We fly supplies to hill farms and orchards that vehicles can't reach. We run, transport and repair our own aircraft.
We want an electric multirotor heavy-lift drone with a cargo winch, flown by radio, and expect to buy 120 a year.

1. Carry a 30 kg slung load.
2. Lower the load at least 8 m and hoist it at 0.25 m/s or faster. It must stay up if the winch loses power.
3. Total thrust of at least 1.5 times the loaded weight, for gusts and climbs.
4. Hover loaded for at least 6 minutes with a fifth of the charge left. One person changes the battery without tools.
5. Our chargers serve lithium packs of 66.6 V nominal, 76 V full. To let them keep up, a loaded hover may draw no more than 15 kW.
6. Spread for flight, fit a pad of 4.0 x 3.0 m.
7. Fold by hand, without tools, into a trailer space of 2.5 x 1.5 m, 0.75 m high. Nothing may unfold or fold in flight.
8. Weigh no more than 70 kg with its battery and without a load, so that four people can lift it.
9. Work in rain, dust and fertiliser, and be hosed down after use.
10. One switch on the aircraft must cut the supply to all drives while people work on it.
11. Our workshop must be able to replace motors, propellers, motor electronics, landing gear and whatever carries the motors with ordinary hand tools.
12. The price aim is 25,000 euros with one battery.

**Design reasoning**

**Lift and rotors**

1. **Size for 106 kg at take-off.** A budget of 63.5 kg without the load would be too low. The pieces as they will be made add up to more: frame 25, winch and hook 3.2, battery 14.5, arms 20.5, rotors 6.4, blades 3.4 and wire 3 make about 76 kg (estimates, to be weighed). With the load this is 106 x 9.81 = 1,040 N. Four rotors then hover at 260 N each and need 390 N for the reserve.

2. **Four rotors of 1,220 mm.** Six would survive a failed motor, but two more arms with their rotors add about 15 kg and two more drives to the price. For a given thrust, power falls and torque rises with diameter. At 1,000 mm the hover would draw 14.9 x 1.22 = 18 kW, over the limit. The pad would take 1,400 mm, but the torque would be 17.6 x 1.4 / 1.22 = 20 N m, more than the chosen motor's 18.5 N m. Neighbouring discs keep 190 mm apart. Each rotor leans 5 degrees toward the middle, which helps yaw.

3. **Direct drive.** A gearbox would allow a smaller motor, but adds oil, seals and wear to four units that we expect to be hosed. A frameless 160 x 24 mm stator gives 18.5 N m rated and 30 N m peak. Hover needs 17.6 N m at 1,820 rpm; full thrust, 440 N, needs 29.4 N m at 2,400 rpm. At 0.24 N m per ampere, hover takes 73 A in each phase, and the motor's rated torque takes 77 A.

4. **Hinged aluminium blades.** Carbon would save only about 3 kg on the 7 kg of arm tubes, cross tubes and blades: 7 x (1 - 1.6 / 2.7) = 2.9. The price aim decides for aluminium: tubes are sawn from stock, and blades are milled from 7075. A blade pulls about 7 kN at full speed. Its 10 mm pivot works in double shear: 7,000 / (2 x 78.5) = 45 MPa.

**A frame with an open middle**

5. **An H frame.** A central plate with four radial arms would put its joints where the rope and battery belong. Here two box beams, 140 x 120 x 1.5 mm, and two 60 x 2 mm cross tubes leave the middle free. The cross tubes balance left lift against right: 440 N x 0.895 m = 394 N m, or 79 MPa at the front tube's cable window. That suits 6061-T6, with a yield of 276 MPa and a fatigue strength of 97.

6. **Corners from a hollow profile.** A solid blank of 193 x 150 x 174 mm weighs 13.6 kg, most of it chips. A sawn profile with 3 mm walls and a 5 mm 7075 plate let into each end costs less to machine. The outer plate carries the arm's angled seat.

**Arms that fold but don't let go**

7. **An upright hinge.** With a level hinge, lift would work straight against the latch. With an upright one, pin and stop faces take it. Lift bends the joint with 440 x 0.73 = 321 N m. If the pin took all of it, its bushes, 24.4 mm apart, would see 13.2 kN each, a mean of 73 MPa on 12 x 15 mm. The arm tube sees 440 x 0.663 / 5,114 mm3 = 57 MPa at its socket.

8. **An over-centre latch.** It pulls with 2.5 kN, 94 mm from the hinge: 235 N m. Motor torque, 30 N m, and the rotor's lean, 440 x sin 5° x 0.73 = 28 N m, try to turn the joint. The lever passes dead centre by 12 degrees, and a spring plunger then locks it. Friction washers hold a folded arm with 12 N m.

**Winch, battery and heat**

9. **The winch on top.** Under the tray, 178 mm up, an 80 mm winch and a 110 mm hook would not fit, as they need 190 mm. On two tube hoops, the hook draws up inside the aircraft. Hoisting takes 30 x 9.81 x 0.0315 = 9.3 N m of the winch's 12. At 90 rpm the third layer of rope would hoist at only 9.42 x 0.0255 = 0.24 m/s, so the winch turns at 100 rpm. Its motor is wound for 54 V, 3 V a cell, and the power board holds it there while the pack gives more. A snap hook would need a hand under the hovering aircraft. This hook is cocked by a pull of 50 N and opens when the pull falls below 15 N, so it lets go only of a load that it has carried and set down. With 350 N on the hook, the hoop bar sees about 40 MPa at its bolt holes if its ends carry no bending. An acetal ring under the tray guides a swinging rope.

10. **A 36 Ah pack behind the rope, the power case before it.** The pack is set between flared rails, slides 42 mm into its socket and is held by two thumb screws. The case holds a 400 A slow fuse and a contactor.

11. **Each driver under its motor.** A central box would gather the heat and need three long phase leads per arm. In the pod, two 16 mm2 supply wires and a CAN pair suffice, and the milled housing has fins in the rotor's wash. O-rings and a gasket seal the pod. Toward the arm, a split rubber bung is clamped round the wires by two screws; a potted one would have to be cut out before an arm could be changed. The motor above is open to air, with sealed bearings and drain holes.

**Making 120 a year**

- Beams and arm tubes: sawn and drilled in jigs. Cross tubes: sawn, the front one also drilled. Skids: bent tube.
- Corner shells, hoop saddles, battery rails, service covers: sawn profiles.
- Stubs, sockets: turned and milled 7075. Pods, driver housings: milled 6061. At 480 a year, castings would need tools and still need machined seats.
- Motor bases, caps, shafts, rings: turned. Each bell is balanced complete.
- Tray, winch plate, power case: laser-cut and folded 5052.
- Nose shell and lid: moulded ASA. Tools are dear at this volume, but they form the bosses and screw wells in one step.
- Bought: stators, magnets, bearings, battery, winch, contactor, fuses, latch plungers, glands, aerials.

**Assembly and service**

1. Build the corners on the cross tubes.
2. Lay the arm harnesses in the beams while their ends are open. Bond the corners in, then bolt on the skids.
3. Fit hoops, winch, tray with power case, and nose.
4. Screw on the arm roots. Slide each arm over its wires, pin the hinge and fit the latch.
5. Lay the wires in the split bung, push it into the tube, tighten its two screws, and fit the pod.
6. Fit motor and driver. Heavy wires end in plugs, so a driver comes off by four screws and a motor by four more.
7. Close the lids, set in the battery, test the directions and the stop, and fit the propellers last.

**Check against the brief**

The aircraft can't be released before its hook has passed its test.

1. 30 kg: not shown yet. Hover takes 17.6 of the motors' rated 18.5 N m, so their heating must be worked out, as must the hinge pin and the hoop bar at full thrust, with 294 x 1.69 = 497 N on the hook; flight to be tested.
2. Winch: depth and holding met, with 10 m of rope and a load brake. Speed: met by calculation, with 10.47 x 0.0315 = 0.33 m/s on the outer layer of rope and 10.47 x 0.0255 = 0.267 m/s on the third, down to a pack voltage of 54 V; to be tested.
3. Thrust: 4 x 440 / 1,040 = 1.69 by estimate; to be tested. Even 390 N takes about 2,260 rpm, or 57 V at 40 rpm/V before losses. Whether a low pack holds that must be worked out; if not, the motors need a faster winding. The peak of 520 A exceeds the steady ratings of fuse and contactor, and is for seconds only; their time-current curves must be checked for it.
4. Hover time: 36 x 0.8 / 225 h = 7.7 minutes by estimate; to be tested. Battery change without tools: met, with two thumb screws and 14.5 kg to lift.
5. Voltage: met, 18 x 3.7 = 66.6 V and 18 x 4.2 = 76 V. Power: 4 x 56 A x 66.6 V = 14.9 kW, almost no margin; to be tested. Hoisting adds 54 V x 4 A = 0.2 kW and so misses the limit; taking 6 kg off the aircraft would bring the 15.1 kW down to about 13.9.
6. Pad: met, 3.61 x 2.63 m.
7. Folded size: met, about 2.26 x 1.34 m and 0.66 m high. Folding takes only knobs and levers, no tools; the hand force is to be measured. The latch holds about four times the turning load by calculation; to be tested.
8. Mass: missed, about 76 kg against 70. Aluminium tubes and blades cause about half of the excess. Question to the buyer: may the battery be lifted separately? That leaves 76 - 14.5 = 61.5 kg. If not, 6 kg must still be found, of which carbon gives about 3; the model doesn't have this saving.
9. Rain, dust and hosing: to be tested. Fertiliser: not shown, as corner shells, stubs, sockets and pods are bare aluminium under stainless screws; these and all other bare aluminium parts, such as the arm plates, driver housings and winch plate, must be anodised or coated.
10. Stop switch: met. It opens the contactor and blocks the precharge. Running rotors are stopped by radio.
11. Hand tools: met for motors, propellers, drivers, skids and whole arms. An arm slides off over its wires once the driver's four screws, the pod's two, the bung's two and the hinge pin are out. The bung's tightness is to be tested by hosing.
12. Price: not costed, which must be done before release. Aluminium stock, sawn profiles, folded sheet and four drives instead of six serve it.

Other weak spots: losing one rotor brings the aircraft down. It must never fly over people, and the width of ground to close off must be worked out from its height and speed. Loads must be hooked on while it stands with its supply cut. The hook's release is to be tested: a 30 kg load pulls 294 N and would have to fall at 1 - 15 / 294 = 0.95 g to open it in flight, and a 6 kg load at only 1 - 15 / 59 = 0.75 g, but a load that catches on a tree or a roof can be let go there. A load under about 5 kg doesn't cock the hook, and must be taken off after landing. The corners are bonded to the beams, so a bent beam means a large repair. The buyer must be asked whether point 11 covers beams; if so, they need a joint that unscrews. The rope hangs 31.5 mm off centre, which the rotors must trim. Blade flutter is estimated to start above 3,200 rpm and needs a test.

design.py (build123d, millimetres) builds the pieces and their assembly, and ends with product, the parts list, where each made piece names the folder of its shop programs. Its other words: bodies: what moves as one, the first standing still; joins: how the copies of a body hold; joints: a tree, each at 0 in the pose drawn; stops: copies that meet at the end of a range; couples: gears, screws, belts and cables; cables: drawn only; order: each copy with the way it comes from, and how far; show: about six seconds of the product at work; carries: the load of its use; yearly: how many are made in a year; spec: the ratings, loads, sizes and flows of such a product; drives: what moves each axis; tools: tool points with their payload; balances: it walks, flies, swims or balances; harnesses: wires and cables with their ends, holds and runs, cut to length. Part 1 of 4:

FILE: design.py
"""Heavy-lift farm quadcopter: H frame, four folding tube arms, direct-drive rotors on driver pods, two skids, a cargo winch on two hoops.
The nose points to -y. Corners count 1 front left (+x), 2 front right, 3 rear right, 4 rear left."""
import functools
import math

from build123d import *


# ---- Axes
CORNERS = [(1, -1), (-1, -1), (-1, 1), (1, 1)]
ROOT_X, ROOT_Y, ROOT_Z = 386, 520, 260  # middle of an arm's seat
SWEEP, DIHEDRAL, ROLL = 13.5, 4, 5  # the roll leans each rotor toward the middle, for yaw
ARM_L, POD_RISE = 838, 47  # seat to rotor axis; arm axis to pod top
ROTOR_ANGLES = [230, 108, 55, 253]
PROP_R, BLADE_PIVOT, BLADE_Z = 610, 50, 67

# ---- Frame
BEAM_X, BEAM_Z, BEAM_W, BEAM_H, BEAM_HALF, BEAM_WALL, BEAM_R = 301, 272, 140, 120, 412, 1.5, 6
BEAM_IN = BEAM_X - BEAM_W / 2
SHELL_PROFILE = [(0, -48), (66, -62), (156, -62), (193, -39), (193, 7), (174, 58), (162, 83), (138, 88), (75, 72), (0, 72)]
SHELL_R, SHELL_WALL, SHELL_HALF, SHELL_TAPER, SHELL_SEAT, SHELL_RIM = 9, 3, 72, 4.5, 66, 2.4
RIBS = [((0, -32), (9, -32)), ((0, 56), (9, 56)), ((72, 72), (72, 63)), ((150, 85), (148, 75)), ((193, -20), (184, -20)),
        ((146, -62), (146, -53)), ((70, -62), (70, -53))]  # screw ribs, wall to screw
PORTS = [tip for _, tip in RIBS]
RIB_W, SHELL_FLOOR, PAD_T, PORT_THREAD = 10, -62, 6, 13
AXIS_X = ROOT_Y - BEAM_HALF  # the arm and the cross tube in the shell's profile
PLATE_T, PLATE_GAP = 5, 0.2
SPIGOT_L, SPIGOT_FLOOR, SPIGOT_WALL, SPIGOT_PAD, SPIGOT_LEAD = 24, 3, 2.6, 5, 2
# The screws draw the beam's inner wall to the spigot; at the other three, gap-filling epoxy takes up the profile's tolerance
SPIGOT_GAP, GLUE_GAP = 0.1, 0.8
SPIGOT_XS = (BEAM_WALL + 2 * GLUE_GAP - BEAM_W / 2, BEAM_W / 2 - BEAM_WALL - SPIGOT_GAP)
SPIGOT_HALF = BEAM_H / 2 - BEAM_WALL - GLUE_GAP
SPIGOT_SCREWS = [(x, z) for x in (-38, 38) for z in (-44, 44)]
SPIGOT_WINDOWS, SPIGOT_PORT, ARM_BUNDLE = [(40, 0), (-40, 0)], 24, 16
BEAM_SCREWS = [(y * (BEAM_HALF - 14), z) for y in (-1, 1) for z in (-35, 35)]
BEAM_DRAIN, BEAM_DRAINS = 5, [y * (BEAM_HALF - SPIGOT_L - 12) for y in (-1, 1)]  # in the underside, before each spigot
TUBE_D, TUBE_WALL, BOND = 60, 2, 0.2
CROSS_HALF, CROSS_WINDOW = 228, 22
COLLAR_D, COLLAR_L, COLLAR_FLANGE, COLLAR_T, COLLAR_PILOT, COLLAR_BOLT_R = 66, 62, 94, 5, 64, 40
COLLAR_X = BEAM_X - SHELL_SEAT - PLATE_T
SKID_D, SKID_WALL, SKID_BEND, SKID_TOP = 40, 2, 80, ROOT_Z + SHELL_FLOOR
SKID_X, SKID_OUT, SKID_KNEE, SKID_HALF = 320, 38, 140, 445
FOOT_FLANGE, FOOT_T, FOOT_D, FOOT_L, FOOT_BOLT = 76, 4, 47, 32, 20
FOOT_SCREWS = [(x * (SKID_X - BEAM_X), y) for x in (-1, 1) for y in (-25, 25)]
HOOP_X, HOOP_Y, HOOP_Z, HOOP_D, HOOP_WALL, HOOP_FOOT = 205, 70, 556, 28, 1.4, 218
ELBOW_D, ELBOW_WALL, ELBOW_R, ELBOW_LEG = 25, 1.5, 30, 40
SADDLE_L, SADDLE_W, LEG_BOLTS, NUT_HEAD, PLUG_L = 96, 22, (-36, 36), 1, 102
MOUNT_X = BEAM_IN - NUT_HEAD

# ---- Arm fold; x runs along the arm from its seat, +y is the hinge's side
FLANGE_W, FLANGE_T, FLANGE_R, SEAT_BORE, SEAT_W = 76, 10, 9, 54, 82
FLANGE_SCREWS = [(y, z) for y in (-29, 29) for z in (-29, 29)]
NECK_D, STUB_NECK, STUB_BORE, HEAD_R, HEAD_T, SOCKET_L, SOCKET_STOP = 66, 65, 58, 37, 20, 67, 4
FOLD_X, FOLD_Y, KNUCKLE_R, KNUCKLE_HALF, RELIEF = 108, 44, 10, 32.5, 13
FOLD_RANGE = round(2 * math.degrees(math.atan(RELIEF / KNUCKLE_R)), 1) - 0.1
# Two disc springs pinch the eye between friction washers with 3.3 kN, through a sliding bush: 12 N m hold a folded arm
PIN_D, PIN_L, BUSH_D, BUSH_L, EYE_HALF, DRAG_T = 12, 70, 14, 15, 20, 2
THRUST_L, THRUST_FLANGE, HINGE_WASHER_T, HINGE_DISCS = 12, 1, 1.2, (23, 12.2, 1.5, 1.65, 2)
FORK_SPAN = (-EYE_HALF - DRAG_T, EYE_HALF + DRAG_T + THRUST_FLANGE + 0.2)
PIN_SPAN = (-KNUCKLE_HALF, EYE_HALF + DRAG_T + THRUST_L)
LATCH_Y, EAR_HALF, LATCH_PIN_X, LATCH_PIN_D, LATCH_SEAT, LATCH_FLAT = -50, 15, 10, 14, 5, 15
STUB_EAR, SOCKET_EAR = (-58, 11, LATCH_Y + 3.1), (-61, 15, -35.5)  # outer edge, width and floor of the slot
LATCH_DISCS = (14, 6.4, 1.5, 1.85, 4)  # outside, bore, thickness, height under 2.5 kN, count; the stack gives 0.6 mm
CAM_D, CAM_LIFT, CAM_PAST, CAM_HALF, LEVER_W, LEVER_SLOT = 20, 2, 12, 18.5, 16, 6.6
ROLLER_D, ROLLER_SPAN, CLIP_SPAN, CLIP_GROOVE, DISH_R, DISH_DEPTH = 26, (8.1, 15.1), (15.2, 16.5), 19, 20, 1
BARREL_D, BARREL_BUSH, BARREL_HALF, BARREL_BUSH_L = 10, 12, 14, 10
CAM_AT = (CAM_LIFT * math.cos(math.radians(CAM_PAST)), -CAM_LIFT * math.sin(math.radians(CAM_PAST)))
DISH_X = FOLD_X - HEAD_T + DISH_DEPTH
CAM_X = DISH_X - ROLLER_D / 2 - CAM_AT[0]
CATCH_X, CATCH_SPAN, CATCH_W, CATCH_TOP, CATCH_PIN, CATCH_STROKE, CATCH_THREAD = 21, (1, 30), 16, -9, 5, 5, 10.5  # under the lever
CATCH_Y, CATCH_SCREWS = -(FLANGE_W + CATCH_W) / 2, (CATCH_TOP - 4, CATCH_TOP - CATCH_W + 4)
MAST_X, SOCKET_SCREW_X, TUBE_END = 34, 45, -38
TUBE_START = FOLD_X + SOCKET_STOP
TUBE_L = ARM_L + TUBE_END - TUBE_START

# ---- Pod; z = 0 is its top, +x points away from the frame
POD_R, BAND_R, BAND_H, LUG_R, LUG_W, POD_WALL, POD_SEAT_R, POD_SEAT_H = 85, 87, 12, 90, 14, 3, 83.5, 11.2
BOX_HALF, BOX_BACK, BOX_TOP, BOX_BOTTOM, GASKET_T = 55, -95, -48, -84, 1
BOSS_X, BOSS_HALF, SLEEVE_D, SLEEVE_L, SLEEVE_SCREWS, BUNG_X = -35, 38, 68, 65, (-46, -62), -86
# Seals are drawn at their free size: rubber is squeezed by a fifth and closed-cell foam by a third
CORD, GROOVE_R, SLEEVE_GROOVE, GASKET_GAP, FOAM_T, FOAM_GAP = 1.5, 32.8, (32, 34), 0.8, 1.5, 1
# The tube seat's mouth clears the free O-ring; a cone to ISO 3601-2, with a rounded edge, then squeezes it all round at once
ENTRY_D, ENTRY_X, ENTRY_ANGLE, ENTRY_R = 69, -77.5, 15, 2
ENTRY_END = ENTRY_X + (ENTRY_D - SLEEVE_D) / 2 / math.tan(math.radians(ENTRY_ANGLE))
# The motor's O-ring is stretched on a lip of its base. It passes the screw holes free; below them a cone leads it into a narrower land
LIP_R, LAND_R, LAND_H, LAND_ANGLE = 82, 83.2, 2, 20
LAND_Z = LAND_H - POD_SEAT_H
LAND_ENTRY = LAND_Z + (POD_SEAT_R - LAND_R) / math.tan(math.radians(LAND_ANGLE))
FRONT_IN, LAMP_X, LAMP_Z, BEZEL_D, LENS_D, BEZEL_SCREWS, VENT_Z = 74, 78, -47, 58, 28, (-21, 21), -21
LAMP_HOLE, VENT_D, HOUSING_THREAD, DRIVER_THREAD = 22, 6, 9, 5.2
LUG_ANGLES, LUG_Z = (45, 135, 225, 315), -5.5
HOUSING_SCREWS = [(x, y) for x in (-88, 50) for y in (-48, 48)]
COVER_X, COVER_Z, COVER_L, COVER_H, COVER_T, COVER_SCREWS, COVER_RIBS = -16, -66, 156, 34, 1.5, (-48, 48), (5, 10, 15)
COVER_R = 9  # its front corners
HOUSING_TOP, TRAY_FLOOR, FIN_ROOT, FIN_TIP = BOX_BOTTOM - GASKET_GAP, -105.5, -108, -125
FIN_GAP, FIN_PITCH, FIN_COUNT, FIN_TOP, FIN_R, HOUSING_SEAT = 4, 6, 18, -90, 78, -93
FIN_SLOTS = [(i - (FIN_COUNT - 1) / 2) * FIN_PITCH for i in range(FIN_COUNT)]
FLUTE_W, FLUTE_DEPTH, FLUTES = 2, 0.7, [FIN_TIP + 3 + 4.5 * i for i in range(8)]
DRIVER_X, DRIVER_Z, DRIVER_SIZE, BOARD_T, BOARD_R = -19, -100, (122, 96), 1.6, 5
DRIVER_TONGUE, PHASE_ROWS = (76, 34), (-30, 0, 30)  # the tongue's end and half width; the three half bridges
DRIVER_POSTS = [(20, y - 6) for y in PHASE_ROWS] + [(55, -13), (55, 13)]  # their screws press the board on its pad
BANK_POSTS = [(-20, y) for y in (-35, -7, 36)]  # a second row: the heavy capacitors stand between the two
DRIVER_HOLES, POST_D = [(x, y) for x in (-56, 56) for y in (-43, 43)] + DRIVER_POSTS + BANK_POSTS, 6
PAD_X, PAD_SIZE, PAD_GAP = 18.5, (26, 88, 1.5), 1.1  # under the transistors, squeezed by a quarter
SUPPLY_PADS, PHASE_PADS, SOCKET_HOLE = [(-8.5, 0), (5, 0)], [(68, -26), (68, 0), (68, 26)], 6

# ---- Motor and propeller, inside
BEARING_BORE, BEARING_D, BEARING_W, COLUMN_R, COLUMN_H, BASE_T = 20, 42, 12, 26, 43, 3
STATOR_R, STATOR_BORE_R, STATOR_Z, STACK, SLOTS, POLES = 80, 56, 11, 24, 36, 42
LEAD_R, LEAD_ANGLES, LEAD_HOLE = 67, (-30, 0, 30), 9
WEBS, CARRIER_R, BASE_DRAIN, BASE_DRAIN_Z = 6, STATOR_BORE_R + 2, 4, 5.5  # each pocket drains outward under the stator
BASE_DRAIN_ANGLES = [360 * (i + 0.5) / WEBS for i in range(WEBS)]
RING_R, RING_BORE_R, RING_Z, CAP_Z, CAP_TOP, CAP_SKIRT = 87, 84, 5, 41, 57, 5
CAP_RIM, CAP_FLAT_R, SCOOP_Z, SCOOPS = (82, 44), 30, 43, 5
SHAFT_FLANGE, SHAFT_FLANGE_Z, SHAFT_SEAT_Z, SHAFT_PILOT, SHAFT_END, HUB_BOLT_R = 46, 46, 53, 16, -14, 17
HUB_T, HUB_W, HUB_END_R, HUB_BOSS, ROOT_T, ROOT_HALF, ROOT_L, HEEL = 4, 44, 16, 30, 10, 20, 34, -16
WASHER_D, WASHER_T, PIVOT_D, PIVOT_BUSH = 30, 1, 10, 12
HUB_TOP = CAP_TOP + HUB_T + ROOT_T + 2 * WASHER_T
DISC_D, DISC_T, CAMBER = 48, 5, 0.02
PRECONE = 1.5  # the pull of the spinning blade then offsets much of its lift's moment
# span from the pivot, leading edge, trailing edge, pitch angle, thickness, height of the pivot line, share of the shank's section
BLADE_ROWS = [(-22, 4, -4, 0, 11, 0, 1), (-9, 16.5, -16.5, 0, 11, 0, 1), (2, 19.7, -19.7, 0, 11, 0, 1), (17, 19.7, -19.7, 0, 11, 0, 1),
              (36, 24, -38, 3, 7.5, -1.4, 0.5), (56, 30, -66, 9, 5.8, -2.5, 0.1), (88, 36, -84, 15, 4.6, -1, 0), (150, 38, -88, 18, 4, 0, 0),
              (250, 36, -82, 16, 3.4, 0, 0), (350, 33, -73, 14, 2.9, -1, 0), (450, 29, -63, 12.5, 2.5, -4, 0), (520, 25, -56, 12, 2.3, -8, 0),
              (545, 14, -52, 11.5, 2.2, -11, 0), (PROP_R - BLADE_PIVOT, -14, -44, 11, 2, -14, 0)]

# ---- Nose
NOSE_PLAN = [(80, -666), (120, -622), (120, -465), (95, -440)]
NOSE_CROWN = [(-666, 308), (-625, 311), (-555, 328), (-470, 328), (-440, 314)]
NOSE_FRONT, NOSE_BACK, NOSE_HALF = -666, -440, 120
NOSE_Z, NOSE_SEAM, NOSE_WALL, VALLEY_Z, NOSE_HOLE, DRAFT, SEAM_CHAMFER = 174, 270, 3, 309, 68, 1, 0.8
NOSE_FLOOR, LID_RIM = NOSE_Z + NOSE_WALL, NOSE_SEAM + FOAM_GAP
VALLEY_FLANK = [(45, VALLEY_Z), (75, 350)]
NOSE_FILLET, RIB_FILLET = NOSE_WALL / 2, 2  # inside corners of both mouldings; a rib's ends
HEADLAMP_X, HEADLAMP_Z, HEADLAMP_SCREW, BROW = 28, 208, 44, 4
LID_SCREWS = [(s * x, y) for x, y in ((96, -610), (86, -461)) for s in (-1, 1)]
CLAMP_X, CLAMP_W, CLAMP_SPAN, WELL_D, WELL_WALL, LID_POST = 100, 16, 39, 10, 2, 285
WHIP_X, WHIP_Y, WHIP_L, WHIP_LEAN, BUTTON_Y = 86, -488, 150, 11, -590
FC_Y, FC_Z, FC_SIZE = -606, 193, (110, 70)
FC_HOLES = [(x, y) for x in (-50, 50) for y in (-30, 30)]
MODULE_X, MODULE_Y, MODULE_SIZE, MODULE_EAR, LINK_Z = 40, -520, (44, 50, 14), 30, 210
MODULE_Z, JACK_X, JACK_L = NOSE_FLOOR + 6, 13, 5

# ---- Winch; its axis runs along y over the middle of the hoops
WINCH_Z, DECK_Z, DECK_T, DECK_R, DECK_HALF, DECK_LIP, DECK_TAPER = 616, HOOP_Z + HOOP_D / 2, 4, 5, 48, 21, 14
DECK_TOP, DECK_END = DECK_Z + DECK_T, HOOP_Y + HOOP_D / 2 + 0.5
GEARBOX_D, GEARBOX_Y, DRUM_Y, CHEEK_Y, WINCH_MOTOR_D, WINCH_MOTOR_END, SPINDLE_D = 80, (-84, -40), (-39, 27), (28, 41), 48, 150, 20
ROPE_D, ROPE_R, ROPE_Y, HOOK_Z, HOOK_L, HOOK_W, HOOK_ARM = 3, 31.5, sum(DRUM_Y) / 2, 545, 110, 40, 10
ROPE_TRAVEL, ROPE_SLOT = 10000, ((ROPE_R - 9, ROPE_R + 6), DRUM_Y)
DECK_BOLTS = [(x, y) for y in (-HOOP_Y, HOOP_Y) for x in LEG_BOLTS]
WINCH_FEET, WINCH_FOOT_X = (-48, 36), 22
WINCH_SCREWS = [(s * WINCH_FOOT_X, y) for y in WINCH_FEET for s in (1, -1)]
ROPE_WELL, GUIDE_D, GUIDE_BORE, GUIDE_T, GUIDE_FLARE, GUIDE_BOLT_R = 96, 122, 88, 8, 5, 55

# ---- Supply, low between the beams: the battery behind the rope's well, the power case before it
TRAY_Z, TRAY_T, TRAY_R, TRAY_Y, TRAY_HALF, TRAY_TOP, TRAY_LIP = 180, 2, 4, (-255, 395), 210, 250, 22
STRAPS, STRAP_W, STRAP_Z = (-160, 140, 300), 90, 236
STRAP_BOLTS = [y + d for y in STRAPS for d in (-28, 28)]
PACK_SIZE, PACK_Y, PACK_SCREWS, PACK_SLIDE, PACK_LUG = (348, 250, 86), 70, [(-120, 336), (120, 336)], 42, 5
RAIL_X, RAIL_YS, RAIL_L, RAIL_SCREWS = 194, (120, 280), 36, (-10, 10)
MINUS_X, PLUS_X, SOCKET_XS, SOCKET_YS, SOCKET_TOP, SOCKET_LEAD_Z = -107, -61, (-125, -43), (30, PACK_Y - 2), 230, 218
SOCKET_SCREWS = [(x, SOCKET_YS[0] + 12) for x in (MINUS_X, PLUS_X)]
CASE_HALF, CASE_Y, CASE_TOP, CASE_WALL, CASE_R, CASE_LIP, WELD_GAP = 150, (-335, -80), 268, 1.5, 2, 20, 0.2
CASE_FLOOR, CASE_SEAL_T, CASE_SEAL_GAP = TRAY_Z + CASE_WALL, 3, 2
CASE_SCREWS = [(i * (CASE_HALF + 12) / 2, sum(CASE_Y) / 2 + j * 70) for i in range(-2, 3) for j in range(-2, 3) if 2 in (abs(i), abs(j))]
PORT_Y, PORT_Z, PORT_D, PORT_BORE = -222, 238, 27, 20
BAR_Z, LOW_BAR_Z, BAR_T, BAR_X, BAR_W, CONTACTS, FUSE_T, TAP_T = 231.5, 211.5, 3, 45, 22, (-138, -172), 2, 1
PLUS_LUGS = [(s * BAR_X, PORT_Y + e * BAR_W / 2) for s in (1, -1) for e in (-1, 1)]
MINUS_LUGS = [(s * (-MINUS_X - i * BAR_W), CONTACTS[0] - BAR_W) for s in (1, -1) for i in (1, 0)]
FUSE_POST, MINUS_POSTS = (PLUS_X, CONTACTS[0]), [(MINUS_X, CONTACTS[0]), (-MINUS_X, CONTACTS[0])]
HIGH_POSTS, LOW_POSTS = PLUS_LUGS + [FUSE_POST], MINUS_LUGS + MINUS_POSTS
CONTACTOR_SCREWS = [(x, sum(CONTACTS) / 2) for x in (-26, 26)]
FEEDS = [(MINUS_X, LOW_BAR_Z + 10), (PLUS_X, BAR_Z + 8)]  # where the battery's leads enter the back wall
POWER_Y, POWER_Z, POWER_SIZE, STOP_X, STOP_Z, CASE_VENT_X = -295, 190, (200, 60), 110, 232, -60
POWER_HOLES = [(x, y) for x in (-95, 95) for y in (-25, 25)]

PITCH = {3: 0.5, 4: 0.7, 5: 0.8, 6: 1, 8: 1.25, 10: 1.5}
CLEAR = {3: 3.4, 4: 4.5, 5: 5.5, 6: 6.6, 8: 8.5}
UP = (Align.CENTER, Align.CENTER, Align.MIN)
DOWN = (Align.CENTER, Align.CENTER, Align.MAX)
CUT = Mode.SUBTRACT
X, Y, Z = Vector(1, 0, 0), Vector(0, 1, 0), Vector(0, 0, 1)


# ---- Places
def hand(k):
    """1 where the rotor turns clockwise seen from above."""
    return -CORNERS[k][0] * CORNERS[k][1]


def shell_at(k):
    sx, sy = CORNERS[k]
    return Plane((sx * BEAM_X, sy * BEAM_HALF, ROOT_Z), x_dir=sy * Y, z_dir=sy * X).location


def arm_at(k):
    sx, sy = CORNERS[k]
    return Pos(sx * ROOT_X, sy * ROOT_Y, ROOT_Z) * Rot(0, 0, 90 - 90 * sx + sx * sy * SWEEP) * Rot(0, -DIHEDRAL, 0)


def fold_at(k):
    return arm_at(k) * Rot(90 - 90 * hand(k), 0, 0)


def pod_at(k):
    return arm_at(k) * Pos(ARM_L, 0, 0) * Rot(-ROLL * hand(k), 0, 0) * Pos(0, 0, POD_RISE)


def rotor_at(k):
    return pod_at(k) * Rot(0, 0, ROTOR_ANGLES[k])


def seat_plane(k):
    """An arm's seat in its corner shell's frame, z along the arm."""
    return Plane(shell_at(k).inverse() * arm_at(k) * Plane.YZ.location)


def facing(point, out):
    """A place whose z points out of the work."""
    return Plane(point, z_dir=out).location


def polar(r, angle, z=0):
    return Vector(r * math.cos(math.radians(angle)), r * math.sin(math.radians(angle)), z)


def circle_of(r, count, start=0):
    return [tuple(polar(r, start + 360 * i / count))[:2] for i in range(count)]


def both_sides(half):
    """An outline from its +y half."""
    return half + [(x, -y) for x, y in reversed(half)]


# ---- Features, used inside BuildPart
def rod(point, along, d, length, mode=Mode.ADD):
    with Locations(facing(point, along)):
        Cylinder(d / 2, length, align=UP, mode=mode)


def peg(point, along, d, length, mode=Mode.ADD):
    """A drafted rod that widens along its way."""
    with Locations(facing(point, along)):
        Cone(d / 2, d / 2 + length * math.tan(math.radians(DRAFT)), length, align=UP, mode=mode)


def bore(point, along, d, length):
    rod(point, along, d, length, CUT)


def tapped(point, along, d, depth):
    """A blind thread, its core hole two pitches deeper."""
    bore(point, along, d, depth)
    bore(point, along, d - PITCH[d], depth + 2 * PITCH[d])


def block(xs, ys, zs, mode=Mode.ADD):
    with Locations((sum(xs) / 2, sum(ys) / 2, sum(zs) / 2)):
        Box(*(abs(b - a) for a, b in (xs, ys, zs)), mode=mode)


def slab(sketch, start, end, plane=Plane.XY, mode=Mode.ADD):
    extrude(plane.offset(start) * sketch, end - start, dir=plane.z_dir, mode=mode)


def turned(profile, mode=Mode.ADD):
    """Revolves (radius, z) corners about z."""
    revolve(Plane.XZ * outline(profile), Axis.Z, mode=mode)


def outline(points, r=0, inset=0):
    """A polygon with round corners."""
    if sum(a[0] * b[1] - a[1] * b[0] for a, b in zip(points, points[1:] + points[:1])) < 0:
        points = points[::-1]
    with BuildSketch() as s:
        Polygon(*points, align=None)
        if r:
            fillet(s.vertices(), r)
        if inset:
            offset(amount=-inset)
    return s.sketch


def oblong(xs, ys, r):
    with BuildSketch() as s:
        with Locations((sum(xs) / 2, sum(ys) / 2)):
            RectangleRounded(abs(xs[1] - xs[0]), abs(ys[1] - ys[0]), r)
    return s.sketch


def sectors(r0, r1, count, spoke, r, start=0):
    """The pockets between spokes."""
    with BuildSketch() as s:
        Circle(r1)
        Circle(r0, mode=CUT)
        with PolarLocations(r1 / 2 + 1, count):
            Rectangle(r1, spoke, mode=CUT)
        fillet(s.vertices(), r)
    return s.sketch.rotate(Axis.Z, start)


# ---- Frame
def beam_holes():
    """(y, z, d) in the inner wall: spigot screws, rivet nuts for hoops and tray, the harness grommet."""
    return ([(y, z, CLEAR[5]) for y, z in BEAM_SCREWS] + [(y, z, 9) for y in (-HOOP_Y, HOOP_Y) for z in LEG_BOLTS]
            + [(y, STRAP_Z - BEAM_Z, 9) for y in STRAP_BOLTS] + [(PORT_Y, PORT_Z - BEAM_Z, PORT_D)])


def make_beam(side):
    with BuildPart() as p:
        for wall, mode in ((0, Mode.ADD), (BEAM_WALL, CUT)):
            w, h = BEAM_W / 2 - wall, BEAM_H / 2 - wall
            slab(oblong((-w, w), (-h, h), BEAM_R - wall), -BEAM_HALF, BEAM_HALF, Plane.XZ, mode)
        for y, z, d in beam_holes():
            bore((-side * BEAM_W / 2, y, z), side * X, d, 2 * BEAM_WALL)
        for y in BEAM_DRAINS:
            bore((0, y, -BEAM_H / 2), Z, BEAM_DRAIN, 2 * BEAM_WALL)
    return p.part


def make_left_beam():
    return make_beam(1)


def make_right_beam():
    return make_beam(-1)


@functools.cache
def shell_section():
    with BuildSketch() as room:
        add(outline(SHELL_PROFILE, SHELL_R, SHELL_WALL))
        for wall, tip in RIBS:
            way = Vector(tip) - Vector(wall)
            with Locations((Vector(tip) + Vector(wall)) / 2):
                SlotCenterToCenter(way.length, RIB_W, rotation=math.degrees(math.atan2(way.Y, way.X)), mode=CUT)
        with Locations((AXIS_X, SHELL_FLOOR)):  # pad for the skid socket's threads
            Rectangle(76, 2 * PAD_T, mode=CUT)
    with BuildSketch() as s:
        add(outline(SHELL_PROFILE, SHELL_R))
        add(room.sketch, mode=CUT)
    return s.sketch


SHELL_FOOT_HOLES = [(AXIS_X + x, z * 2 * (SKID_X - BEAM_X)) for x in (-25, 25) for z in (-1, 0, 1)]  # the spare pair drains the shell
SHELL_WINDOW = ((-24, 48), (-45, 45))
BROW_EDGES = [Vector(corner) for corner in SHELL_PROFILE[5:7]]
SHELL_BROW = Plane(sum(BROW_EDGES, Vector()) / 2, x_dir=Z, z_dir=(BROW_EDGES[1] - BROW_EDGES[0]).cross(Z))
SHELL_PANEL, PANEL_R, PANEL_DEPTH = ((-68, 68), (-9, 9)), 5.5, 0.8  # sunk into the brow


def make_corner_shell():
    with BuildPart() as p:
        extrude(shell_section(), 100, both=True)
        for end in (1, -1):
            lean = math.radians(SHELL_TAPER)
            split(bisect_by=Plane((0, 0, end * SHELL_HALF), z_dir=(math.sin(lean), 0, -end * math.cos(lean))))
            slab(outline(SHELL_PROFILE, SHELL_R, SHELL_RIM), end * SHELL_SEAT, end * 100, mode=CUT)
            for x, y in PORTS:
                tapped((x, y, end * SHELL_SEAT), -end * Z, 5, PORT_THREAD)
        for z, y in SPIGOT_SCREWS:
            bore((0, y + BEAM_Z - ROOT_Z, z), X, 5, 15)
        for x, z in SHELL_FOOT_HOLES:
            bore((x, SHELL_FLOOR, z), Y, 5, PAD_T)
        slab(oblong(*SHELL_WINDOW, 12), 0, SHELL_WALL, Plane.YZ, CUT)
        slab(oblong(*SHELL_PANEL, PANEL_R), -PANEL_DEPTH, 1, SHELL_BROW, CUT)
    return p.part


def plate_sketch():
    with BuildSketch() as s:
        add(outline(SHELL_PROFILE, SHELL_R, SHELL_RIM + PLATE_GAP))
        with Locations(*PORTS):
            Circle(CLEAR[5] / 2, mode=CUT)
    return s.sketch


def make_inner_plate():
    with BuildPart() as p:
        slab(plate_sketch(), -PLATE_T / 2, PLATE_T / 2)
        with Locations((AXIS_X, 0)):
            Hole(COLLAR_PILOT / 2 + 0.15)
            with PolarLocations(COLLAR_BOLT_R, 6):
                Hole(2.5)
    return p.part


SEAT_GRIP = 6.5  # metal under the heads of the stub's screws


def make_arm_plate(k):
    end, seat = -hand(k), seat_plane(k)
    with BuildPart() as wedge:
        slab(oblong((AXIS_X - SEAT_W / 2 - 2, AXIS_X + SEAT_W / 2 - 2), (-SEAT_W / 2, SEAT_W / 2), FLANGE_R), end * SHELL_SEAT, end * 105)
        split(bisect_by=seat, keep=Keep.BOTTOM)
    with BuildPart() as p:
        slab(plate_sketch(), end * SHELL_SEAT, end * (SHELL_SEAT + PLATE_T))
        add(wedge.part)
        bore(seat.origin, -seat.z_dir, SEAT_BORE, 40)
        for spot in FLANGE_SCREWS:
            bore(seat.from_local_coords(spot), -seat.z_dir, CLEAR[6], 40)
            bore(seat.from_local_coords((*spot, -SEAT_GRIP)), -seat.z_dir, 11, 40)
    return p.part


def make_arm_plate_cw():
    return make_arm_plate(0)


def make_arm_plate_ccw():
    return make_arm_plate(1)


def make_beam_spigot():
    (back, w), h = SPIGOT_XS, SPIGOT_HALF
    with BuildPart() as p:
        slab(oblong(SPIGOT_XS, (-h, h), BEAM_R), 0, SPIGOT_L)
        chamfer(p.edges().group_by(Axis.Z)[-1], SPIGOT_LEAD)
        slab(oblong((back + SPIGOT_WALL, w - SPIGOT_PAD), (SPIGOT_WALL - h, h - SPIGOT_WALL), 9), SPIGOT_FLOOR, SPIGOT_L, mode=CUT)
        for x, y in SPIGOT_WINDOWS:
            slab(oblong((x - 20, x + 20), (y - 32, y + 32), 9), 0, SPIGOT_FLOOR, mode=CUT)
        bore((0, 0, 0), Z, SPIGOT_PORT, SPIGOT_FLOOR)
        for x, y in SPIGOT_SCREWS:
            bore((x, y, 0), Z, CLEAR[5], SPIGOT_FLOOR)
        for y, z in BEAM_SCREWS[2:]:
            bore((w, z, BEAM_HALF - y), -X, 5, SPIGOT_PAD)
    return p.part


COLLAR_PROFILE = [(27, -4), (COLLAR_PILOT / 2 - 0.5, -4), (COLLAR_PILOT / 2, -3.5), (COLLAR_PILOT / 2, 0), (COLLAR_FLANGE / 2, 0),
                  (COLLAR_FLANGE / 2, COLLAR_T), (COLLAR_D / 2 + 1.5, COLLAR_T), (COLLAR_D / 2, COLLAR_T + 1.5), (COLLAR_D / 2, COLLAR_L - 0.5),
                  (COLLAR_D / 2 - 0.5, COLLAR_L), ((TUBE_D + BOND) / 2 + 0.5, COLLAR_L), ((TUBE_D + BOND) / 2, COLLAR_L - 0.5),
                  ((TUBE_D + BOND) / 2, COLLAR_X - CROSS_HALF), (27, COLLAR_X - CROSS_HALF)]


def make_cross_collar():
    with BuildPart() as p:
        turned(COLLAR_PROFILE)
        with PolarLocations(COLLAR_BOLT_R, 6):
            Hole(CLEAR[5] / 2)
    return p.part


def make_cross_tube(window=False):
    with BuildPart() as p:
        rod(-CROSS_HALF * X, X, TUBE_D, 2 * CROSS_HALF)
        bore(-CROSS_HALF * X, X, TUBE_D - 2 * TUBE_WALL, 2 * CROSS_HALF)
        if window:  # aerial leads leave on the neutral axis, inside the nose
            bore((0, 0, 0), Y, CROSS_WINDOW, TUBE_D)
    return p.part


def make_front_cross_tube():
    return make_cross_tube(True)


def make_rear_cross_tube():
    return make_cross_tube()


SKID_PATH = [(0, -ROOT_Y, SKID_TOP), (0, -ROOT_Y, SKID_KNEE), (SKID_OUT, -SKID_HALF, SKID_D / 2),
             (SKID_OUT, SKID_HALF, SKID_D / 2), (0, ROOT_Y, SKID_KNEE), (0, ROOT_Y, SKID_TOP)]
ELBOW_PATH = [(0, 0, -ELBOW_R - ELBOW_LEG), (0, 0, 0), (-ELBOW_R - ELBOW_LEG, 0, 0)]


def bent_tube(corners, r, d, wall):
    corners = [Vector(c) for c in corners]
    with BuildPart() as p:
        with BuildLine() as path:
            last = corners[0]
            for a, b, c in zip(corners, corners[1:], corners[2:]):
                came, goes = (b - a).normalized(), (c - b).normalized()
                reach = r * math.tan(math.radians(came.get_angle(goes)) / 2)
                Line(last, b - came * reach)
                last = b + goes * reach
                TangentArc(b - came * reach, last, tangent=came)
            Line(last, corners[-1])
        with BuildSketch(Plane(corners[0], z_dir=corners[1] - corners[0])):
            Circle(d / 2)
            Circle(d / 2 - wall, mode=CUT)
        sweep(path=path.wire())
    return p.part


def make_skid():
    with BuildPart() as p:
        add(bent_tube(SKID_PATH, SKID_BEND, SKID_D, SKID_WALL))
        for y in (-ROOT_Y, ROOT_Y):
            bore((-SKID_D, y, SKID_TOP - FOOT_BOLT), X, CLEAR[5], 2 * SKID_D)
    return p.part


FOOT_PROFILE = [(SKID_D / 2 + 0.15, 0), (FOOT_FLANGE / 2, 0), (FOOT_FLANGE / 2, -FOOT_T), (FOOT_D / 2 + 1, -FOOT_T), (FOOT_D / 2, -FOOT_T - 1),
                (FOOT_D / 2, 0.5 - FOOT_L), (FOOT_D / 2 - 0.5, -FOOT_L), (SKID_D / 2 + 1.15, -FOOT_L), (SKID_D / 2 + 0.15, 1 - FOOT_L)]


def make_skid_socket():
    with BuildPart() as p:
        turned(FOOT_PROFILE)
        with Locations(*FOOT_SCREWS):
            Hole(CLEAR[5] / 2)
        bore((-FOOT_D, 0, -FOOT_BOLT), X, CLEAR[5], 2 * FOOT_D)
    return p.part


def make_hoop_elbow():
    with BuildPart() as p:
        add(bent_tube(ELBOW_PATH, ELBOW_R, ELBOW_D, ELBOW_WALL))
    return p.part


LEG_L, HOOP_BAR_L = HOOP_Z - ELBOW_R - HOOP_FOOT, 2 * (HOOP_X - ELBOW_R)


def make_hoop_leg():
    with BuildPart() as p:
        Cylinder(HOOP_D / 2, LEG_L, align=UP)
        Hole(HOOP_D / 2 - HOOP_WALL)
        for z in LEG_BOLTS:
            bore((-HOOP_D, 0, BEAM_Z + z - HOOP_FOOT), X, CLEAR[6], 2 * HOOP_D)
    return p.part


def make_leg_plug():
    """Keeps the bolts from crushing a leg or bar, and shuts the leg."""
    with BuildPart() as p:
        Cylinder(ELBOW_D / 2, PLUG_L, align=UP)
        for z in LEG_BOLTS:
            bore((-HOOP_D, 0, BEAM_Z + z - HOOP_FOOT), X, CLEAR[6], 2 * HOOP_D)
    return p.part


def make_hoop_bar():
    with BuildPart() as p:
        Cylinder(HOOP_D / 2, HOOP_BAR_L)
        Hole(HOOP_D / 2 - HOOP_WALL)
        for z in LEG_BOLTS:
            bore((-HOOP_D, 0, z), X, CLEAR[6], 2 * HOOP_D)
    return p.part


def saddle_section():
    with BuildSketch() as s:
        add(oblong((7, MOUNT_X - HOOP_X), (-SADDLE_W / 2 - 4, SADDLE_W / 2 + 4), 1))
        Circle(HOOP_D / 2, mode=CUT)
    return s.sketch


def make_hoop_saddle():
    with BuildPart() as p:
        extrude(saddle_section(), SADDLE_L / 2, both=True)
        for z in LEG_BOLTS:
            bore((0, 0, z), X, CLEAR[6], HOOP_D)
    return p.part


# ---- Arm fold
def head_sketch(edge, slot, floor):
    """Across the arm: a ring with the hinge leaf on one side and the forked latch ear on the other."""
    with BuildSketch() as s:
        Circle(HEAD_R)
        Rectangle(FOLD_Y + KNUCKLE_R, 2 * KNUCKLE_HALF, align=(Align.MIN, Align.CENTER))
        add(oblong((edge, 0), (-EAR_HALF, EAR_HALF), 2))
        fillet([v for v in s.vertices() if abs(math.hypot(v.X, v.Y) - HEAD_R) < 0.01], 8.5)
        with Locations((floor - 20, 0)):
            SlotOverall(40, slot, mode=CUT)
    return s.sketch


def knuckle_sketch(x, toward):
    with BuildSketch() as s:
        with Locations((x, FOLD_Y)):
            Circle(KNUCKLE_R)
            Rectangle(KNUCKLE_R, 2 * KNUCKLE_R, align=(Align.MAX if toward > 0 else Align.MIN, Align.CENTER), mode=CUT)
    return s.sketch


def relief_sketch(span):
    return oblong((FOLD_Y - KNUCKLE_R - 3, FOLD_Y + KNUCKLE_R + 4), span, 3.2)


STUB_RELIEFS, SOCKET_RELIEFS = [FORK_SPAN], [(EYE_HALF, HEAD_R), (-HEAD_R, -EYE_HALF)]
STUB_PILOT, STUB_MOUTH, MOUTH_L = 3, 48, MAST_X + 7


def make_arm_stub():
    with BuildPart() as p:
        slab(oblong((-FLANGE_W / 2, FLANGE_W / 2), (-FLANGE_W / 2, FLANGE_W / 2), FLANGE_R), 0, FLANGE_T, Plane.YZ)
        rod((0, 0, 0), -X, SEAT_BORE - 0.2, STUB_PILOT)
        rod(FLANGE_T * X, X, STUB_NECK, FOLD_X - HEAD_T - FLANGE_T)
        slab(head_sketch(*STUB_EAR), FOLD_X - HEAD_T, FOLD_X, Plane.YZ)
        with BuildSketch(), Locations((DISH_X - DISH_R, LATCH_Y)):  # dished seat of the cam's rollers
            Circle(DISH_R)
            Rectangle(2 * DISH_R + 2, DISH_R, mode=Mode.INTERSECT)
        extrude(amount=EAR_HALF + 1, both=True, mode=CUT)
        slab(knuckle_sketch(FOLD_X, 1), -KNUCKLE_HALF, KNUCKLE_HALF)
        for span in STUB_RELIEFS:
            slab(relief_sketch(span), FOLD_X - RELIEF, FOLD_X + RELIEF, Plane.YZ, CUT)
        bore(MOUTH_L * X, X, STUB_BORE, FOLD_X)
        bore(MOUTH_L * X, -X, STUB_MOUTH, MOUTH_L + STUB_PILOT)
        bore((FOLD_X, FOLD_Y, -HEAD_R), Z, PIN_D, 2 * HEAD_R)
        bore((FOLD_X, FOLD_Y, 0), Z, BUSH_D + 0.1, HEAD_R)
        bore((MAST_X, 0, -HEAD_R), Z, 8, 2 * HEAD_R)  # M8: aerial above, drain below
        for y, z in FLANGE_SCREWS:
            bore((0, y, z), X, 6, FLANGE_T)
        for z in CATCH_SCREWS:
            tapped((FLANGE_T / 2, -FLANGE_W / 2, z), Y, 4, CATCH_THREAD)
    return p.part


def make_arm_socket():
    with BuildPart() as p:
        slab(head_sketch(*SOCKET_EAR), 0, HEAD_T, Plane.YZ)
        rod(HEAD_T * X, X, NECK_D, SOCKET_L - HEAD_T)
        slab(knuckle_sketch(0, -1), -EYE_HALF, EYE_HALF)
        for span in SOCKET_RELIEFS:
            slab(relief_sketch(span), 0, RELIEF, Plane.YZ, CUT)
        bore(SOCKET_STOP * X, X, TUBE_D + BOND, SOCKET_L)
        bore((0, 0, 0), X, TUBE_D - 2 * TUBE_WALL, SOCKET_STOP)
        bore((0, FOLD_Y, -HEAD_R), Z, BUSH_D, 2 * HEAD_R)
        bore((LATCH_PIN_X, LATCH_Y, -HEAD_R), Z, LATCH_PIN_D, 2 * HEAD_R)
        bore((SOCKET_SCREW_X, 0, 0), Y, 3, HEAD_R)
    return p.part


LEVER_FOOT, LEVER_SLOT_L, LEVER_HEAD_R = -LATCH_Y - STUB_NECK / 2, 30, 11.5
LEVER_OUTLINE = [(4, -2), (-59, -2), (-59, 9), (-48, 9), (-44, LEVER_FOOT), (-35, LEVER_FOOT), (-29, 8), (4, 8)]
CATCH_HOLE = (CATCH_X - CAM_X, CATCH_Y - LATCH_Y)


def make_latch_lever():
    """Its eccentric carries two rollers, and passes its dead centre before the foot lands on the stub and the catch snaps in."""
    with BuildPart() as p:
        with BuildSketch() as s:
            add(outline(LEVER_OUTLINE, 3.2))
            with Locations(CAM_AT):
                Circle(LEVER_HEAD_R)
            fillet([v for v in s.vertices() if v.X < 0 and abs(math.dist((v.X, v.Y), CAM_AT) - LEVER_HEAD_R) < 0.01], 3.2)
        extrude(amount=LEVER_W / 2, both=True)
        for up in (Z, -Z):
            with Locations(facing(CAM_AT, up)):
                add(make_steps([(CAM_D, LEVER_W / 2, CLIP_SPAN[0]), (CLIP_GROOVE, *CLIP_SPAN), (CAM_D, CLIP_SPAN[1], CAM_HALF)]))
        Hole(BARREL_BUSH / 2)
        with Locations(CATCH_HOLE):
            Hole(CATCH_PIN / 2 + 0.25)
        with BuildSketch(Plane.XZ), Locations((CAM_LIFT, 0)):
            SlotOverall(LEVER_SLOT_L, LEVER_SLOT)
        extrude(amount=LEVER_W, both=True, mode=CUT)
    return p.part


def chamfered(r, z0, z1, c=0.5):
    return [(r - c, z0), (r, z0 + c), (r, z1 - c), (r - c, z1)]


def pin_profile(d, half):
    return [(0, -half), *chamfered(d / 2 - 0.03, -half, half), (0, half)]


def make_barrel_nut():
    """The latch bolt is turned in it to set the pull to 2.5 kN; a set screw then locks the bolt."""
    with BuildPart() as p:
        turned(pin_profile(BARREL_D, BARREL_HALF))
        bore(-BARREL_D * X, X, 6, 2 * BARREL_D)
        bore((0, 0, 0), Z, 4, BARREL_HALF)
    return p.part


def make_latch_pin():
    """The disc springs bear on one flat; a nut at the other keeps them on the bolt while the latch is open."""
    with BuildPart() as p:
        turned(pin_profile(LATCH_PIN_D, EAR_HALF))
        bore(-LATCH_PIN_D * X, X, 6.1, 2 * LATCH_PIN_D)
        for side in (1, -1):
            block((side * LATCH_SEAT, side * LATCH_PIN_D), (-LATCH_PIN_D, LATCH_PIN_D), (-LATCH_FLAT / 2, LATCH_FLAT / 2), CUT)
    return p.part


def make_catch_block():
    """Carries the safety catch, which enters the lever only when that is fully shut."""
    with BuildPart() as p:
        block(CATCH_SPAN, (-CATCH_W / 2, CATCH_W / 2), (-CATCH_W / 2, CATCH_W / 2))
        bore((CATCH_X, 0, -CATCH_W / 2), Z, 10, CATCH_W)
        for z in CATCH_SCREWS:
            bore((FLANGE_T / 2, -CATCH_W / 2, z - CATCH_TOP + CATCH_W / 2), Y, CLEAR[4], CATCH_W)
    return p.part


def tube_holes(turn):
    """(x, outward direction, d) of the locating screws' holes; those of the pod set its roll."""
    down = Vector(0, -turn * math.sin(math.radians(ROLL)), -math.cos(math.radians(ROLL)))
    return [(SOCKET_SCREW_X - SOCKET_STOP, turn * Y, 3.2)] + [(TUBE_L + x - TUBE_END, down, 4.2) for x in SLEEVE_SCREWS]


def make_arm_tube(turn):
    with BuildPart() as p:
        rod((0, 0, 0), X, TUBE_D, TUBE_L)
        bore((0, 0, 0), X, TUBE_D - 2 * TUBE_WALL, TUBE_L)
        for x, out, d in tube_holes(turn):
            bore(x * X, out, d, TUBE_D)
    return p.part


def make_arm_tube_cw():
    return make_arm_tube(1)


def make_arm_tube_ccw():
    return make_arm_tube(-1)


# ---- Pod
SLEEVE_PROFILE = [((TUBE_D + BOND) / 2, 0), *chamfered(SLEEVE_D / 2 - 0.04, 0, SLEEVE_L, 0.8),
                  ((TUBE_D + BOND) / 2 + 0.5, SLEEVE_L), ((TUBE_D + BOND) / 2, SLEEVE_L - 0.5)]


def make_tube_sleeve():
    with BuildPart() as p:
        turned(SLEEVE_PROFILE)
        turned([(r, z) for r, zs in ((GROOVE_R, SLEEVE_GROOVE), (SLEEVE_D, SLEEVE_GROOVE[::-1])) for z in zs], CUT)
        for x in SLEEVE_SCREWS:
            bore((0, 0, TUBE_END - x), X, 4, SLEEVE_D)
    return p.part


def box_sketch():
    """The lower pod in plan: flat sides and back, a round front."""
    with BuildSketch() as s:
        with BuildLine():
            sides = Polyline(both_sides([(math.sqrt(POD_R ** 2 - BOX_HALF ** 2), BOX_HALF), (BOX_BACK, BOX_HALF)]))
            ThreePointArc(sides @ 1, (POD_R, 0), sides @ 0)
        make_face()
        fillet(s.vertices().group_by(Axis.X)[0], 3)
    return s.sketch


POD_ROOM = both_sides([(FRONT_IN, 30), (66, 41), (42, 41), (42, 52), (BOSS_X, 52)])
DRIVER_ROOM = both_sides([(71, 18), (60, 41), (43, 41), (43, 52), (-81, 52), (-81, 41), (-92, 41)])
BOARD_RELIEF = both_sides([(68, 18), (58, 39), (33, 39), (33, 51), (-71, 51), (-71, 39), (-91, 39)])  # the board lies only on bare corners
LEAD_WELLS = [both_sides([(66, 18), (57, 37), (41, 37)]), both_sides([(-4, 50), (-69, 50), (-69, 37), (-90, 37)])]
POD_WINDOW = ((-22, 14), (COVER_Z - 8, COVER_Z + 8))
WINDOW_SEAT = ((-27, 19), (COVER_Z - 12, COVER_Z + 12))
MOTOR_SEAT = [(0, 0), (POD_SEAT_R, 0), (POD_SEAT_R, LAND_ENTRY), (LAND_R, LAND_Z), (LAND_R, -POD_SEAT_H), (0, -POD_SEAT_H)]


def tube_seat():
    """Half section of the sleeve's bore, from its shoulder out to its mouth."""
    with BuildSketch() as s:
        Polygon((TUBE_END, 0), (TUBE_END, SLEEVE_D / 2), (ENTRY_END, SLEEVE_D / 2), (ENTRY_X, ENTRY_D / 2), (TUBE_END - SLEEVE_L, ENTRY_D / 2),
                (TUBE_END - SLEEVE_L, 0), align=None)
        fillet(s.vertices().sort_by_distance((ENTRY_END, SLEEVE_D / 2))[0], ENTRY_R)
    return s.sketch

def make_pod_body():
    with BuildPart() as p:
        with BuildSketch() as band:
            Circle(BAND_R)
            with PolarLocations(LUG_R - 5, 4, LUG_ANGLES[0]):
                Rectangle(10, LUG_W)
            fillet([v for v in band.vertices() if abs(math.hypot(v.X, v.Y) - BAND_R) < 0.01 and abs(v.Y) > 1], 3.2)
        extrude(amount=-BAND_H)
        Cylinder(POD_R, -BOX_BOTTOM, rotation=(0, 0, 90), align=DOWN)
        for side in (1, -1):
            block((-POD_R, POD_R), (side * BOX_HALF, side * BAND_R), (BOX_BOTTOM, BOX_TOP), CUT)
        slab(oblong((BOX_BACK, 0), (-BOX_HALF, BOX_HALF), 3), BOX_BOTTOM, BOX_TOP)
        turned(MOTOR_SEAT, CUT)
        with BuildSketch() as upper:
            Circle(POD_R - POD_WALL)
            add(outline(both_sides([(POD_R, POD_R), (FRONT_IN, POD_R)])), mode=CUT)
            add(outline(both_sides([(BOSS_X, BOSS_HALF), (BOX_BACK, BOSS_HALF)])), mode=CUT)
            fillet([v for v in upper.vertices() if abs(v.X - BOSS_X) > 1], 8.5)
        extrude(amount=BOX_TOP + POD_WALL, mode=CUT)
        slab(outline(POD_ROOM, 5.2), BOX_BOTTOM, BOX_TOP + POD_WALL, mode=CUT)
        for side in (1, -1):
            slab(oblong((-81, -20), (side * BOSS_HALF, side * (BOX_HALF - POD_WALL)), 5.2), BOX_BOTTOM, BOX_TOP - POD_WALL, mode=CUT)
            slab(oblong(*POD_WINDOW, 5.2), side * (BOX_HALF - POD_WALL), side * BOX_HALF, Plane.XZ, CUT)
            slab(oblong(*WINDOW_SEAT, 7), side * (BOX_HALF - FOAM_GAP), side * BOX_HALF, Plane.XZ, CUT)
            for x in COVER_SCREWS:
                bore((COVER_X + x, side * BOX_HALF, COVER_Z), -side * Y, 3, POD_WALL)
        revolve(Plane.XY.offset(-POD_RISE) * tube_seat(), Axis(-POD_RISE * Z, X), mode=CUT)
        bore((TUBE_END, 0, -POD_RISE), X, SEAT_BORE, POD_WALL)
        for x in SLEEVE_SCREWS:
            bore((x, 0, BOX_BOTTOM), Z, CLEAR[4], 10)
        for x, y in HOUSING_SCREWS:
            tapped((x, y, BOX_BOTTOM), Z, 4, HOUSING_THREAD)
        for angle in LUG_ANGLES:
            bore(polar(LUG_R, angle, LUG_Z), polar(-1, angle), CLEAR[5], 8)
        bore((LAMP_X, 0, LAMP_Z), X, BEZEL_D, 10)
        for y, z, d in [(0, 0, LAMP_HOLE), (0, VENT_Z, VENT_D), *((y, 0, 3) for y in BEZEL_SCREWS)]:
            bore((FRONT_IN, y, LAMP_Z + z), X, d, 10)
    return p.part


def fin_floor(y):
    """Where the upright slot at y ends."""
    return round(math.sqrt(FIN_R ** 2 - (abs(y) - FIN_GAP / 2) ** 2))


def make_driver_housing():
    with BuildPart() as p:
        slab(box_sketch(), FIN_TIP, HOUSING_TOP)
        slab(outline(DRIVER_ROOM, 5.2), DRIVER_Z, HOUSING_TOP, mode=CUT)
        slab(outline(BOARD_RELIEF, 5.2), DRIVER_Z - PAD_GAP, DRIVER_Z, mode=CUT)
        for well in LEAD_WELLS:
            slab(outline(well, 5.2), TRAY_FLOOR, DRIVER_Z, mode=CUT)
        for x, y in DRIVER_POSTS + BANK_POSTS:
            rod((DRIVER_X + x, y, TRAY_FLOOR), Z, POST_D, DRIVER_Z - TRAY_FLOOR)
        for z in FLUTES:
            for side in (1, -1):
                block((BOX_BACK, POD_R), (side * (BOX_HALF - FLUTE_DEPTH), side * BOX_HALF), (z, z + FLUTE_W), CUT)
        for y in FIN_SLOTS:
            block((BOX_BACK, POD_R), (y - FIN_GAP / 2, y + FIN_GAP / 2), (FIN_TIP, FIN_ROOT), CUT)
            with BuildSketch(Plane.YZ.offset(fin_floor(y))):
                with Locations((y, FIN_ROOT)):
                    SlotCenterToCenter(2 * (FIN_TOP - FIN_ROOT), FIN_GAP, rotation=90)
            extrude(amount=20, mode=CUT)
        for x, y in HOUSING_SCREWS:
            bore((x, y, HOUSING_TOP), -Z, CLEAR[4], 10)
            bore((x, y, HOUSING_SEAT), -Z, 8, 40)
        for x, y in DRIVER_HOLES:
            tapped((DRIVER_X + x, y, DRIVER_Z), -Z, 3, DRIVER_THREAD)
    return p.part


def make_pod_gasket():
    with BuildPart() as p:
        with BuildSketch():
            add(box_sketch())
            add(outline(DRIVER_ROOM, 5.2), mode=CUT)
            with Locations(*HOUSING_SCREWS):
                Circle(CLEAR[4] / 2, mode=CUT)
        extrude(amount=GASKET_T)
    return p.part


def make_cover_seal():
    with BuildPart() as p:
        with BuildSketch():
            RectangleRounded(*(b - a - 0.6 for a, b in WINDOW_SEAT), 7)
            RectangleRounded(*(b - a for a, b in POD_WINDOW), 5.2, mode=CUT)
        extrude(amount=FOAM_T)
    return p.part


def cover_section():
    with BuildSketch() as s:
        Rectangle(COVER_H, COVER_T, align=(Align.CENTER, Align.MIN))
        with Locations(*[(side * y, COVER_T) for y in COVER_RIBS for side in (1, -1)]):
            RectangleRounded(2, 2.8, 0.6)
    return s.sketch


def make_service_cover():
    with BuildPart() as p:
        slab(cover_section(), -COVER_L / 2, COVER_L / 2, Plane.YZ)
        slab(oblong((-COVER_L, COVER_L / 2), (-COVER_H / 2, COVER_H / 2), COVER_R), 0, 2 * COVER_T, mode=Mode.INTERSECT)
        with Locations(*[(x, 0) for x in COVER_SCREWS]):
            Hole(CLEAR[3] / 2)
    return p.part


BEZEL_SEAT = 2


def make_lamp_bezel():
    with BuildPart() as p:
        rod(LAMP_X * X, X, BEZEL_D - 0.8, 10)
        Cylinder(POD_R, 2 * BEZEL_D, rotation=(0, 0, 180), mode=Mode.INTERSECT)
        bore(LAMP_X * X, X, LENS_D + 0.6, 10)
        bore(LAMP_X * X, X, LENS_D + 4.6, 2)
        for y in BEZEL_SCREWS:
            bore((LAMP_X, y, 0), X, CLEAR[3], 10)
            bore((LAMP_X + BEZEL_SEAT, y, 0), X, 6.4, 10)
        for y in (-6.75, -2.25, 2.25, 6.75):  # breather slots
            slab(oblong((y - 1.2, y + 1.2), (VENT_Z - 5, VENT_Z + 3.5), 1), LAMP_X, POD_R, Plane.YZ, CUT)
    return p.part


def board_outline(size, tongue=None):
    w, h = size[0] / 2, size[1] / 2
    return both_sides([tongue, (w, tongue[1]), (w, h), (-w, h)] if tongue else [(w, h), (-w, h)])


def bare_board(size, holes, tongue=None):
    with BuildPart() as p:
        slab(outline(board_outline(size, tongue), BOARD_R), 0, BOARD_T)
        with Locations(*holes):
            Hole(1.6)
    return p.part


def make_driver_board():
    with BuildPart() as p:
        add(bare_board(DRIVER_SIZE, DRIVER_HOLES, DRIVER_TONGUE))
        with Locations(*SUPPLY_PADS, *PHASE_PADS):
            Hole(SOCKET_HOLE / 2)
    return p.part


def make_flight_board():
    return bare_board(FC_SIZE, FC_HOLES)


def make_power_board():
    return bare_board(POWER_SIZE, POWER_HOLES)


# ---- Motor and propeller
BASE_RIM_R, BASE_RIM_H, SEAT_R = POD_SEAT_R - 0.04, 11, BEARING_D / 2 - 0.01
# Both bearings have C3 clearance. The lower one locates the shaft; the upper one's outer ring slides on a wave spring
SLIDE_R, WAVE_GAP = BEARING_D / 2 + 0.01, 1
SPRING_Z = COLUMN_H - BEARING_W - WAVE_GAP
BASE_PROFILE = [(SEAT_R + 0.5, 0), (76, 0), (76, -BASE_RIM_H), (LIP_R - 0.2, -BASE_RIM_H), (LIP_R, 0.2 - BASE_RIM_H), (LIP_R, LAND_Z),
                (BASE_RIM_R - 0.5, LAND_Z), (BASE_RIM_R, LAND_Z + 1), (BASE_RIM_R, 0),
                (86, 0), (86, BASE_T), (CARRIER_R, BASE_T), (CARRIER_R, STATOR_Z), (STATOR_BORE_R - 0.03, STATOR_Z),
                (STATOR_BORE_R - 0.03, STATOR_Z + STACK - 0.5), (STATOR_BORE_R - 0.53, STATOR_Z + STACK), (COLUMN_R, STATOR_Z + STACK),
                (COLUMN_R, COLUMN_H), (SLIDE_R + 0.5, COLUMN_H), (SLIDE_R, COLUMN_H - 0.5), (SLIDE_R, SPRING_Z),
                (SEAT_R - 2, SPRING_Z), (SEAT_R - 2, BEARING_W), (SEAT_R, BEARING_W), (SEAT_R, 0.5)]


def make_motor_base():
    with BuildPart() as p:
        turned(BASE_PROFILE)
        slab(sectors(COLUMN_R + 0.5, STATOR_BORE_R - 3, WEBS, 3, 6.5), BASE_T, COLUMN_H, mode=CUT)  # leaves six cooling webs
        for angle in BASE_DRAIN_ANGLES:
            bore(polar(CARRIER_R, angle, BASE_DRAIN_Z), polar(-1, angle), BASE_DRAIN, 2 * BASE_DRAIN)
        for angle in LEAD_ANGLES:
            bore(polar(LEAD_R, angle), Z, LEAD_HOLE, BASE_T)
        for angle in LUG_ANGLES:
            bore(polar(POD_SEAT_R, angle, LUG_Z), polar(-1, angle), 5, 9)
    return p.part


SHAFT_R, SHAFT_BORE, SHAFT_BORE_L = BEARING_BORE / 2 + 0.005, 10, 56
SHAFT_PROFILE = [(0, SHAFT_END), (7, SHAFT_END), (8, SHAFT_END + 1), (8, -2.5), (6.9, -2.5), (6.9, 0.5), (SHAFT_R - 0.5, 0.5), (SHAFT_R, 1),
                 (SHAFT_R, COLUMN_H), (13, COLUMN_H), (13, SHAFT_FLANGE_Z), (SHAFT_FLANGE / 2, SHAFT_FLANGE_Z), (SHAFT_FLANGE / 2, SHAFT_SEAT_Z),
                 (SHAFT_PILOT / 2 + 0.03, SHAFT_SEAT_Z), (SHAFT_PILOT / 2 + 0.03, CAP_TOP - 0.5), (SHAFT_PILOT / 2 - 0.04, CAP_TOP),
                 (SHAFT_PILOT / 2 - 0.04, CAP_TOP + 5.5), (SHAFT_PILOT / 2 - 0.54, CAP_TOP + 6), (0, CAP_TOP + 6)]
HUB_BOLTS = circle_of(HUB_BOLT_R, 4)


def make_motor_shaft():
    with BuildPart() as p:
        turned(SHAFT_PROFILE)
        bore(SHAFT_PROFILE[-1][1] * Z, -Z, SHAFT_BORE, SHAFT_BORE_L)
        for x, y in HUB_BOLTS:
            bore((x, y, SHAFT_FLANGE_Z), Z, 6, 10)
    return p.part


RING_PROFILE = [(RING_BORE_R, RING_Z), *chamfered(RING_R, RING_Z, CAP_Z), (RING_BORE_R + 0.5, CAP_Z), (RING_BORE_R, CAP_Z - 0.5)]
SPACER_PROFILE = [(10.1, BEARING_W), *chamfered(13, BEARING_W, COLUMN_H - BEARING_W, 0.3), (10.1, COLUMN_H - BEARING_W)]
CAP_PROFILE = [(SHAFT_PILOT / 2, SHAFT_SEAT_Z + 0.5), (SHAFT_PILOT / 2 + 0.5, SHAFT_SEAT_Z), (COLUMN_R + 0.7, SHAFT_SEAT_Z), (COLUMN_R + 0.7, CAP_Z),
               (81, CAP_Z), (81, CAP_Z - CAP_SKIRT), (RING_BORE_R - 0.53, CAP_Z - CAP_SKIRT), (RING_BORE_R - 0.03, CAP_Z - CAP_SKIRT + 0.5),
               (RING_BORE_R - 0.03, CAP_Z), (RING_R, CAP_Z), (RING_R, CAP_Z + 2), CAP_RIM, (CAP_FLAT_R, CAP_TOP), (SHAFT_PILOT / 2, CAP_TOP)]


def make_rotor_ring():
    with BuildPart() as p:
        turned(RING_PROFILE)
    return p.part


def make_bearing_spacer():
    with BuildPart() as p:
        turned(SPACER_PROFILE)
    return p.part
